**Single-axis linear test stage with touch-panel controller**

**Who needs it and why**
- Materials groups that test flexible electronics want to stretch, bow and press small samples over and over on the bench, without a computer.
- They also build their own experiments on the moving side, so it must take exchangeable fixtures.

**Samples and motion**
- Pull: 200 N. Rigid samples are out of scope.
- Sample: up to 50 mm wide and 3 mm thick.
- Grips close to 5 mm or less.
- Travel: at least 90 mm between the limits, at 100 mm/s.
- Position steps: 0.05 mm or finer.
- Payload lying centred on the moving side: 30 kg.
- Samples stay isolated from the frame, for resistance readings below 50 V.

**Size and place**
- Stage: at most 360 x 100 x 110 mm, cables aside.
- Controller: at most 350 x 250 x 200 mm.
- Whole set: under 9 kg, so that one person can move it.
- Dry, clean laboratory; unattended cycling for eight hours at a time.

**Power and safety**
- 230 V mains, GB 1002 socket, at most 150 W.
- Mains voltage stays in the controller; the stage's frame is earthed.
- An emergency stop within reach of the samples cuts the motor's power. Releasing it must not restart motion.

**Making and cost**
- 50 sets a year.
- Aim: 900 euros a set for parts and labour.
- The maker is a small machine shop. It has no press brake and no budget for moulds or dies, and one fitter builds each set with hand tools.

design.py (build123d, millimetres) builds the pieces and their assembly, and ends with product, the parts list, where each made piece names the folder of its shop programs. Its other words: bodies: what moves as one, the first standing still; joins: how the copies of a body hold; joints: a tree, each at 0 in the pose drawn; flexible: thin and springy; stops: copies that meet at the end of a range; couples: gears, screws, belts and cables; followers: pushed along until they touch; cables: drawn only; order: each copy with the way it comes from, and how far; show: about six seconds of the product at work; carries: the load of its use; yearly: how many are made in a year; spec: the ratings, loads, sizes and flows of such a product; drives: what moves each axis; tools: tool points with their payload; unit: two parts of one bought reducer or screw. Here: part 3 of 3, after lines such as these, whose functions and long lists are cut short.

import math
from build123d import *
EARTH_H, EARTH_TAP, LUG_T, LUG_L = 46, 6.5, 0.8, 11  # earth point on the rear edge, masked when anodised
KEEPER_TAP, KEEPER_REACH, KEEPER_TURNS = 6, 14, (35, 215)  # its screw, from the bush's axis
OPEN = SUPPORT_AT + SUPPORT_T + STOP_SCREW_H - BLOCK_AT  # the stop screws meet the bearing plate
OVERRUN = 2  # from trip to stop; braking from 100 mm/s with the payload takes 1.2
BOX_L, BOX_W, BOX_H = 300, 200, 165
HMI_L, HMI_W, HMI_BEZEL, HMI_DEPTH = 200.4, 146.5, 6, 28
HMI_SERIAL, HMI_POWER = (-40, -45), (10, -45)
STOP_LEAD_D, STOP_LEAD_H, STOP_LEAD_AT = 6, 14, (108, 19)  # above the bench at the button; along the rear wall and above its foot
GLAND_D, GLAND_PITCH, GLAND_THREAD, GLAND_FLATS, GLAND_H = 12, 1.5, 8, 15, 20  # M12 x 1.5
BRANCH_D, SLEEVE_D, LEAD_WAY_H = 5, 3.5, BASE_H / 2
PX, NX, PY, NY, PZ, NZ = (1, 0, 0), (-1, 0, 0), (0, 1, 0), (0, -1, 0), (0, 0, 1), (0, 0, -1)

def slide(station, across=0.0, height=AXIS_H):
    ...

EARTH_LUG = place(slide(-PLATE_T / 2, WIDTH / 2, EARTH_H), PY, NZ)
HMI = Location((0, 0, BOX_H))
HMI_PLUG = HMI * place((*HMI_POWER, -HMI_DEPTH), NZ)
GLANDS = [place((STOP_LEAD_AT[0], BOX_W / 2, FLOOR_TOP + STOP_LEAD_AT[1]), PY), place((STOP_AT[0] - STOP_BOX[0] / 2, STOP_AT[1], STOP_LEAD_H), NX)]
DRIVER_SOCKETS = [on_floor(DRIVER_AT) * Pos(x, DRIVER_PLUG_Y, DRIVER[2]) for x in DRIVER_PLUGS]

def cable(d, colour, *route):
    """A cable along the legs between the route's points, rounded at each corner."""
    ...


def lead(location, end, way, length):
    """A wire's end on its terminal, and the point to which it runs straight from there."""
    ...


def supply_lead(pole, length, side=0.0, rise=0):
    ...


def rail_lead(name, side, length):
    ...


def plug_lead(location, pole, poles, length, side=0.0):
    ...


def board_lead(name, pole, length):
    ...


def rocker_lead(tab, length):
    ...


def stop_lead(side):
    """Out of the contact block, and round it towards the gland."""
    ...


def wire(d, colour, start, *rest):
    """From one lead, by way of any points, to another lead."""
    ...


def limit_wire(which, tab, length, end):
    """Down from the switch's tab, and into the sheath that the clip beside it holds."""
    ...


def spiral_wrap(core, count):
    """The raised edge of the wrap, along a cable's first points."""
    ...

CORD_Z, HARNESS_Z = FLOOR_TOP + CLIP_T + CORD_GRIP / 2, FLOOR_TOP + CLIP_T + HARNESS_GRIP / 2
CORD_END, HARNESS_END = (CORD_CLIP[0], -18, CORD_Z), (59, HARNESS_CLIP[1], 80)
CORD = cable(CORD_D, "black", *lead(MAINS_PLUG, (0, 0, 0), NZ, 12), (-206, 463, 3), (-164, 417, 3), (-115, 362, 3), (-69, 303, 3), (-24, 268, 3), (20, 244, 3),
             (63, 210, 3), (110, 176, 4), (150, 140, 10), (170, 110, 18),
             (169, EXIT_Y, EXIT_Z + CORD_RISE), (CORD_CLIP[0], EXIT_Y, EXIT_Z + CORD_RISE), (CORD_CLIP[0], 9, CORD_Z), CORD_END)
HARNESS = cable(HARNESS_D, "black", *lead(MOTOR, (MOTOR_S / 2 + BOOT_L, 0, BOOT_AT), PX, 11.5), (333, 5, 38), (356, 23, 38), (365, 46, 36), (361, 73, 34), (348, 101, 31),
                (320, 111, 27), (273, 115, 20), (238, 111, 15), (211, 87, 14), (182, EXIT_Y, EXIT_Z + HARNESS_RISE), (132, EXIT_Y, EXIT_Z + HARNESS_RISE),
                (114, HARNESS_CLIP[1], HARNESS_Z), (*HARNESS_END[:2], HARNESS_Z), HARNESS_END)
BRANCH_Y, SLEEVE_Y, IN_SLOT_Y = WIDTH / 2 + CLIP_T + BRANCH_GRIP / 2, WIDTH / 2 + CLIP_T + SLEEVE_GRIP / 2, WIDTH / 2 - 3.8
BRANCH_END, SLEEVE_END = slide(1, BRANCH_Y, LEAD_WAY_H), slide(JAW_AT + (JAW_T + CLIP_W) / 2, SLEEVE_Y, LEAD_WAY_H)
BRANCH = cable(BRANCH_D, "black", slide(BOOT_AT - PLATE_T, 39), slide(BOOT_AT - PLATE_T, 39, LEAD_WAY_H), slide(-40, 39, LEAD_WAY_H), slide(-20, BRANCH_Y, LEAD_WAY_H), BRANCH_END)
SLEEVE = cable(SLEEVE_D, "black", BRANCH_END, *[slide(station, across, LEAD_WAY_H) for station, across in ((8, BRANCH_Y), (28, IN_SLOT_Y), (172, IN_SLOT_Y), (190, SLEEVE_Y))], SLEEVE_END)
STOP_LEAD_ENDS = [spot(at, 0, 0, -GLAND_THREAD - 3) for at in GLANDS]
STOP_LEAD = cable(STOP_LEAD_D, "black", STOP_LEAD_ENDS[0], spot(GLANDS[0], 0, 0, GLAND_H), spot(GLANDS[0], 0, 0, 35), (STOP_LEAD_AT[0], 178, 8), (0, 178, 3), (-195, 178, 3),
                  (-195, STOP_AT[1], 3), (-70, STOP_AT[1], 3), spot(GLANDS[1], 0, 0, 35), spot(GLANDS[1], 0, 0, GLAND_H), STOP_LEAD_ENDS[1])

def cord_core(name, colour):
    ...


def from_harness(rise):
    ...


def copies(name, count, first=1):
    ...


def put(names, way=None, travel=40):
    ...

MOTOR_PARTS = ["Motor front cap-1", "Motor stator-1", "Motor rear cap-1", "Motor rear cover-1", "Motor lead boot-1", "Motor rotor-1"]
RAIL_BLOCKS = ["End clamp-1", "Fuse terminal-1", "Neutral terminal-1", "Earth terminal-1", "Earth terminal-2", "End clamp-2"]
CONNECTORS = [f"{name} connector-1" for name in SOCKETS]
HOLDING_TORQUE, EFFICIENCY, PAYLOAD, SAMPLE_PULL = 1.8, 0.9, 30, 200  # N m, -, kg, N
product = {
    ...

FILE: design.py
    # 230 V AC, 1.7 A at most: plug, cord, T3.15 A fuse, rocker, supply. Mains stays in the box.
    # Earth: two terminals that the rail joins, one for the supply's case and one, through the harness, for the motor plate.
    # 24 V DC, 6.5 A from the supply: through the stop button's lead (2 x 0.75 mm2) and NC contact to the driver (3 A); direct to touch panel (0.4 A) and controller (0.1 A).
    # 5 V DC, 0.5 A from the controller's regulator: its logic, and the driver's pulse, direction and enable inputs.
    # Motor, 3 A a phase: the driver's A+ A- B+ B- (4.2 A), by four 0.75 mm2 cores of the wrapped harness. It has no brake or encoder.
    # Home and end switch, both NC, 24 V 4 mA: the controller's limit connector, by four more cores of the harness. Its fifth pole senses the stop button,
    # so that the pulses end too, and letting the button out starts nothing.
    # Touch panel: the controller's serial connector, RS-232. The software of both is no part of this design.
    "cables": [
        CORD,
        HARNESS,
        spiral_wrap(HARNESS, sum(point[0] > BOX_L / 2 + 5 for _, point, _ in HARNESS["through"])),
        BRANCH,
        SLEEVE,
        STOP_LEAD,
        cord_core("live", "brown"),
        cord_core("neutral", "blue"),
        # The earth core is the longest, and so the last to pull out.
        wire(2, "green", [CORD_END, (CORD_END[0], -26, CORD_Z)], (123, -31, 64), (123, -52, 64), rail_lead("earth", 1, 27)),
        # Live comes to the rocker's end tab; the middle tab feeds the supply and the lamp, which returns by the third.
        wire(2, "brown", rail_lead("live", -1, 16), (41, -65, 90), (108, -30, 115), rocker_lead(2, 17)),
        wire(2, "brown", rocker_lead(1, 20), (105, -34, 108), supply_lead(0, 16, rise=80)),
        wire(2, "blue", rail_lead("neutral", -1, 18), supply_lead(1, 14, 1.1)),
        wire(2, "blue", rocker_lead(0, 14), (111, -26, 101), supply_lead(1, 12, -1.1, rise=90)),
        wire(2, "green", rail_lead("earth", -1, 18), supply_lead(2, 14)),
        wire(2, "red", supply_lead(6, 13, rise=56), (100, 20, 56), (STOP_LEAD_AT[0], 76, 56), lead(GLANDS[0], (0, 0, -GLAND_THREAD - 3), NZ, 13)),
        *[cable(2, "red", *stop_lead(side), STOP_LEAD_ENDS[1]) for side in (-1, 1)],
        wire(2, "red", lead(GLANDS[0], (0, 0, -GLAND_THREAD - 3), NZ, 10), (STOP_LEAD_AT[0], 79, 124), plug_lead(DRIVER_SOCKETS[1], 1, 6, 30, -1)),
        wire(2, "black", supply_lead(4, 18, rise=62), (48, 20, 116), plug_lead(DRIVER_SOCKETS[1], 0, 6, 24)),
        # The touch panel's leads hang in loops, so that the lid lifts far enough to unplug them.
        wire(1.6, "red", supply_lead(5, 12, -1, rise=78), (-60, 4, 78), (-60, -18, 90), plug_lead(HMI_PLUG, 2, 3, 30)),
        wire(1.6, "black", supply_lead(3, 12, -1, rise=75), (-57, 1, 75), (-57, -20, 87), plug_lead(HMI_PLUG, 1, 3, 33)),
        wire(1.6, "red", supply_lead(5, 15, 1, rise=64), board_lead("Power", 0, 33)),
        wire(1.6, "black", supply_lead(3, 15, 1, rise=68), board_lead("Power", 1, 37)),
        *[wire(1.2, colour, board_lead("Serial", k, 50 + 1.5 * k), (5, 20, 83 + 1.5 * k), (0, -45, 60 + 1.5 * k),
               lead(HMI, (HMI_SERIAL[0] + 1.5 * (k - 1), HMI_SERIAL[1], -HMI_DEPTH - 32), NZ, 20))
          for k, colour in enumerate(("white", "grey", "black"))],
        # +5 V goes to PUL+ and is looped on to DIR+ and ENA+; the transistors pull PUL-, DIR- and ENA- low.
        *[wire(1.2, colour, board_lead("Pulse", k, 76 + 2 * k), plug_lead(DRIVER_SOCKETS[0], pole, 6, 18 + 3 * k, -1))
          for k, (pole, colour) in enumerate(((0, "red"), (1, "orange"), (3, "yellow"), (5, "white")))],
        *[wire(1.2, "red", plug_lead(DRIVER_SOCKETS[0], pole, 6, 12, 1), plug_lead(DRIVER_SOCKETS[0], pole + 2, 6, 12, 1)) for pole in (0, 2)],
        *[wire(1.8, colour, from_harness(32 + 2 * k), plug_lead(DRIVER_SOCKETS[1], 2 + k, 6, 20 + 2 * k)) for k, colour in enumerate(("green", "black", "red", "blue"))],
        *[wire(1.2, "black" if k % 2 else "red", from_harness(12 + 2 * k), board_lead("Limit", k, 67 - 2 * k)) for k in range(4)],
        wire(1.6, "orange", plug_lead(DRIVER_SOCKETS[1], 1, 6, 36, 1), board_lead("Limit", 4, 92)),
        wire(1.8, "green", rail_lead("bond", -1, 15), (49.5, -46, 60), (56, 0, 100), from_harness(24)),
        cable(1.8, "green", *lead(EARTH_LUG, (LUG_L - 4, 0, 2), PX, 10), slide(8, BRANCH_Y, EARTH_H - LUG_L - 6), slide(8, BRANCH_Y, LEAD_WAY_H), BRANCH_END),
        limit_wire(0, 0, 7, BRANCH_END),
        limit_wire(0, 2, 9, BRANCH_END),
        limit_wire(1, 0, 8, SLEEVE_END),
        limit_wire(1, 2, 10, SLEEVE_END),
    ],
    # The slide's screws go into metal with medium thread locker, and the inserts with epoxy; only their threads are listed
    # The screws of retainer and nut cap are tightened crosswise, to 0.6 N m. The box is wired before its lid goes on.
    "order": [
        *[{"group": f"bush {k}", "steps": [put(f"Ball bush-{k}"), put(f"Bush keeper-{k}", (0, math.cos(math.radians(turn)), math.sin(math.radians(turn))), 10)]}
          for k, turn in enumerate(KEEPER_TURNS, 1)],
        {"group": "carriage", "steps": [
            put("Carriage block-1"), put("@bush 1", NX, 60), put("@bush 2", NX, 60), put(copies("Bush screw", 2) + copies("Stop screw", 2), NX), put("Grease plug-1", NY)]},
        *[{"group": f"tappet {k}", "steps": [put([f"Tappet screw-{k}", f"Tappet pin-{k}"]), put(f"Tappet nut-{k}", way, 15)]} for k, way in ((1, NX), (2, PX))],
        {"group": "striker", "steps": [put("Striker-1"), put("@tappet 1", NX, 15), put("@tappet 2", PX, 15)]},
        {"group": "fixed bearing", "steps": [put("Bearing plate-1"), put(copies("Dowel", 2), NZ), put(["Fixed bearing inner ring-1", "Fixed bearing outer ring-1"], NX)]},
        {"group": "screw drive", "steps": [
            put(["Ball screw-1", "Ball nut-1"]), put("@carriage", NX, 200), put("Nut key-1", PZ), put("Nut cap-1", PX), put(copies("Flange screw", 4), PX),
            put("@fixed bearing", NX), put("Tab washer-1", NX), put("Lock nut-1", NX), put("Retainer-1", NX), put(copies("Retainer screw", 4), NX),
            put("Coupling hub-2", NX), put("Hub set screw-2", PY, 10), put("Hub clamp screw-2", NZ, 15),
            put(["Floating bearing inner ring-1", "Floating bearing outer ring-1"], PX), put("Shaft circlip-1", PX)]},
        {"group": "motor", "steps": [
            put(MOTOR_PARTS), put("Coupling hub-1", PX), put("Hub set screw-1", NZ, 10), put("Hub clamp screw-1", PY, 15), put("Coupling disc-1", PX)]},
        {"group": "slide", "steps": [
            put("Base-1"), put("@screw drive", PZ), put(copies("Bearing plate screw", 2), NZ),
            put("Motor plate-1", NX), put(copies("Base screw", 4), NX),
            put(copies("Guide rod", 2), PX, 230), put(copies("Rod screw", 2), NX),
            put("End plate-1", PX), put(copies("Base screw", 4, 5), PX), put(copies("Far rod screw", 2), PX),
            put("@motor", NX), put(copies("Motor screw", 4), NX, 90),
            put("Fixed jaw-1", PX), put(copies("Jaw screw", 4), PX),
            put("Carriage plate-1", PZ), put(copies("Carriage screw", 4), PZ), put(copies("Thread insert", 4), PZ, 50),
            put(["Moving clamp strip-1", "Fixed clamp strip-1", "Motor plate strip-1"], PZ), put(copies("Clamp screw", 4) + copies("Strip screw", 2), PZ, 50),
            put("@striker", PY), put(copies("Striker screw", 2), PY), put("Earth lug-1", PY), put("Earth screw-1", PY),
            *[put([f"Limit switch-{k}", f"Limit lever-{k}"], PY) for k in (1, 2)], put(copies("Home switch screw", 2) + copies("End switch screw", 2), PY),
            put(["Branch clip-1", "Sleeve clip-1", "Slot cover-1"], PY), put(copies("Clip washer", 2, 3), PY), put(copies("Clip screw", 2, 3), PY), put("Cable tie-1", PY)]},
        {"group": "controller", "steps": [put("Controller board-1"), put(CONNECTORS, PZ)]},
        {"group": "terminals", "steps": [put("Mounting rail-1"), *[put(name, PY, 60) for name in RAIL_BLOCKS]]},
        {"group": "switch panel", "steps": [put("Switch panel-1"), put(["Mains switch-1", "Rocker-1"], PX), put("Grommet-1", PX)]},
        {"group": "stop button", "steps": [
            put("Stop box lid-1"), put(["Stop button body-1", "Stop button head-1"], PZ), put("Stop button nut-1", NZ), put("Stop button contacts-1", NZ)]},
        {"group": "stop box", "steps": [put("Stop box base-1"), put("Cable gland-2", NX), put("@stop button", PZ), put(copies("Stop box screw", 4), PZ)]},
        {"group": "lid", "steps": [
            put("Lid-1"), put(["Touch panel-1", "Screen-1", "Serial plug-1", "Panel power plug-1"], PZ, 70),
            put(copies("Panel clamp", 2), NY), put(copies("Panel clamp", 2, 3), PY), put(copies("Panel clamp screw", 4), NZ)]},
        {"group": "control box", "steps": [
            put("Box floor-1"), put(copies("Foot", 4), NZ), put("Power supply-1", PZ), put(copies("Supply screw", 4), NZ),
            put(copies("Board standoff", 4), PZ), put("@controller", PZ), put(copies("Cover standoff", 4), PZ), put("Board cover-1", PZ), put(copies("Cover screw", 4), PZ),
            put(["Stepper driver-1", "Driver heat sink-1", *copies("Driver plug", 2)], PZ), put(copies("Driver screw", 2), PZ, 100),
            put("@terminals", PZ), put(copies("Rail screw", 2), PZ, 70),
            put(["Cord clip-1", "Harness clip-1"], PZ), put(copies("Clip washer", 2), PZ), put(copies("Clip screw", 2), PZ),
            put(["Front wall-1", "Rear wall-1"], PZ, 100), put(copies("Floor screw", 8), NZ), put("Cable gland-1", PY),
            put("@switch panel", PZ, 150), put("Vent panel-1", PZ, 150),
            put("@lid", PZ, 70), put(copies("Lid screw", 6), PZ)]},
        put("@slide"),
        put("@control box", PZ),
        put("@stop box", PY),
        put("Spare plate-1", PZ),
        put("Mains plug-1", PZ),
    ],
    "show": [
        {"light": True, "seconds": 0.4},
        {"move": {"X": OPEN + OVERRUN}, "seconds": 1.6},
        {"move": {"X": -40}, "seconds": 1},
        {"move": {"X": -80}, "seconds": 0.7},
        {"move": {"X": -40}, "seconds": 0.7},
        {"move": {"X": -80}, "seconds": 0.7},
        {"move": {"X": 0}, "seconds": 1.3},
    ],
    "spec": {
        "grams": 7800,
        "volts": 230,
        "watts": 150,
        "mates": [["Motor plate-1", "NEMA 23"]],
        "loads": [{"on": "Moving clamp strip-1", "newtons": SAMPLE_PULL, "way": PX}, {"on": "Fixed clamp strip-1", "newtons": SAMPLE_PULL, "way": NX}],
    },
}
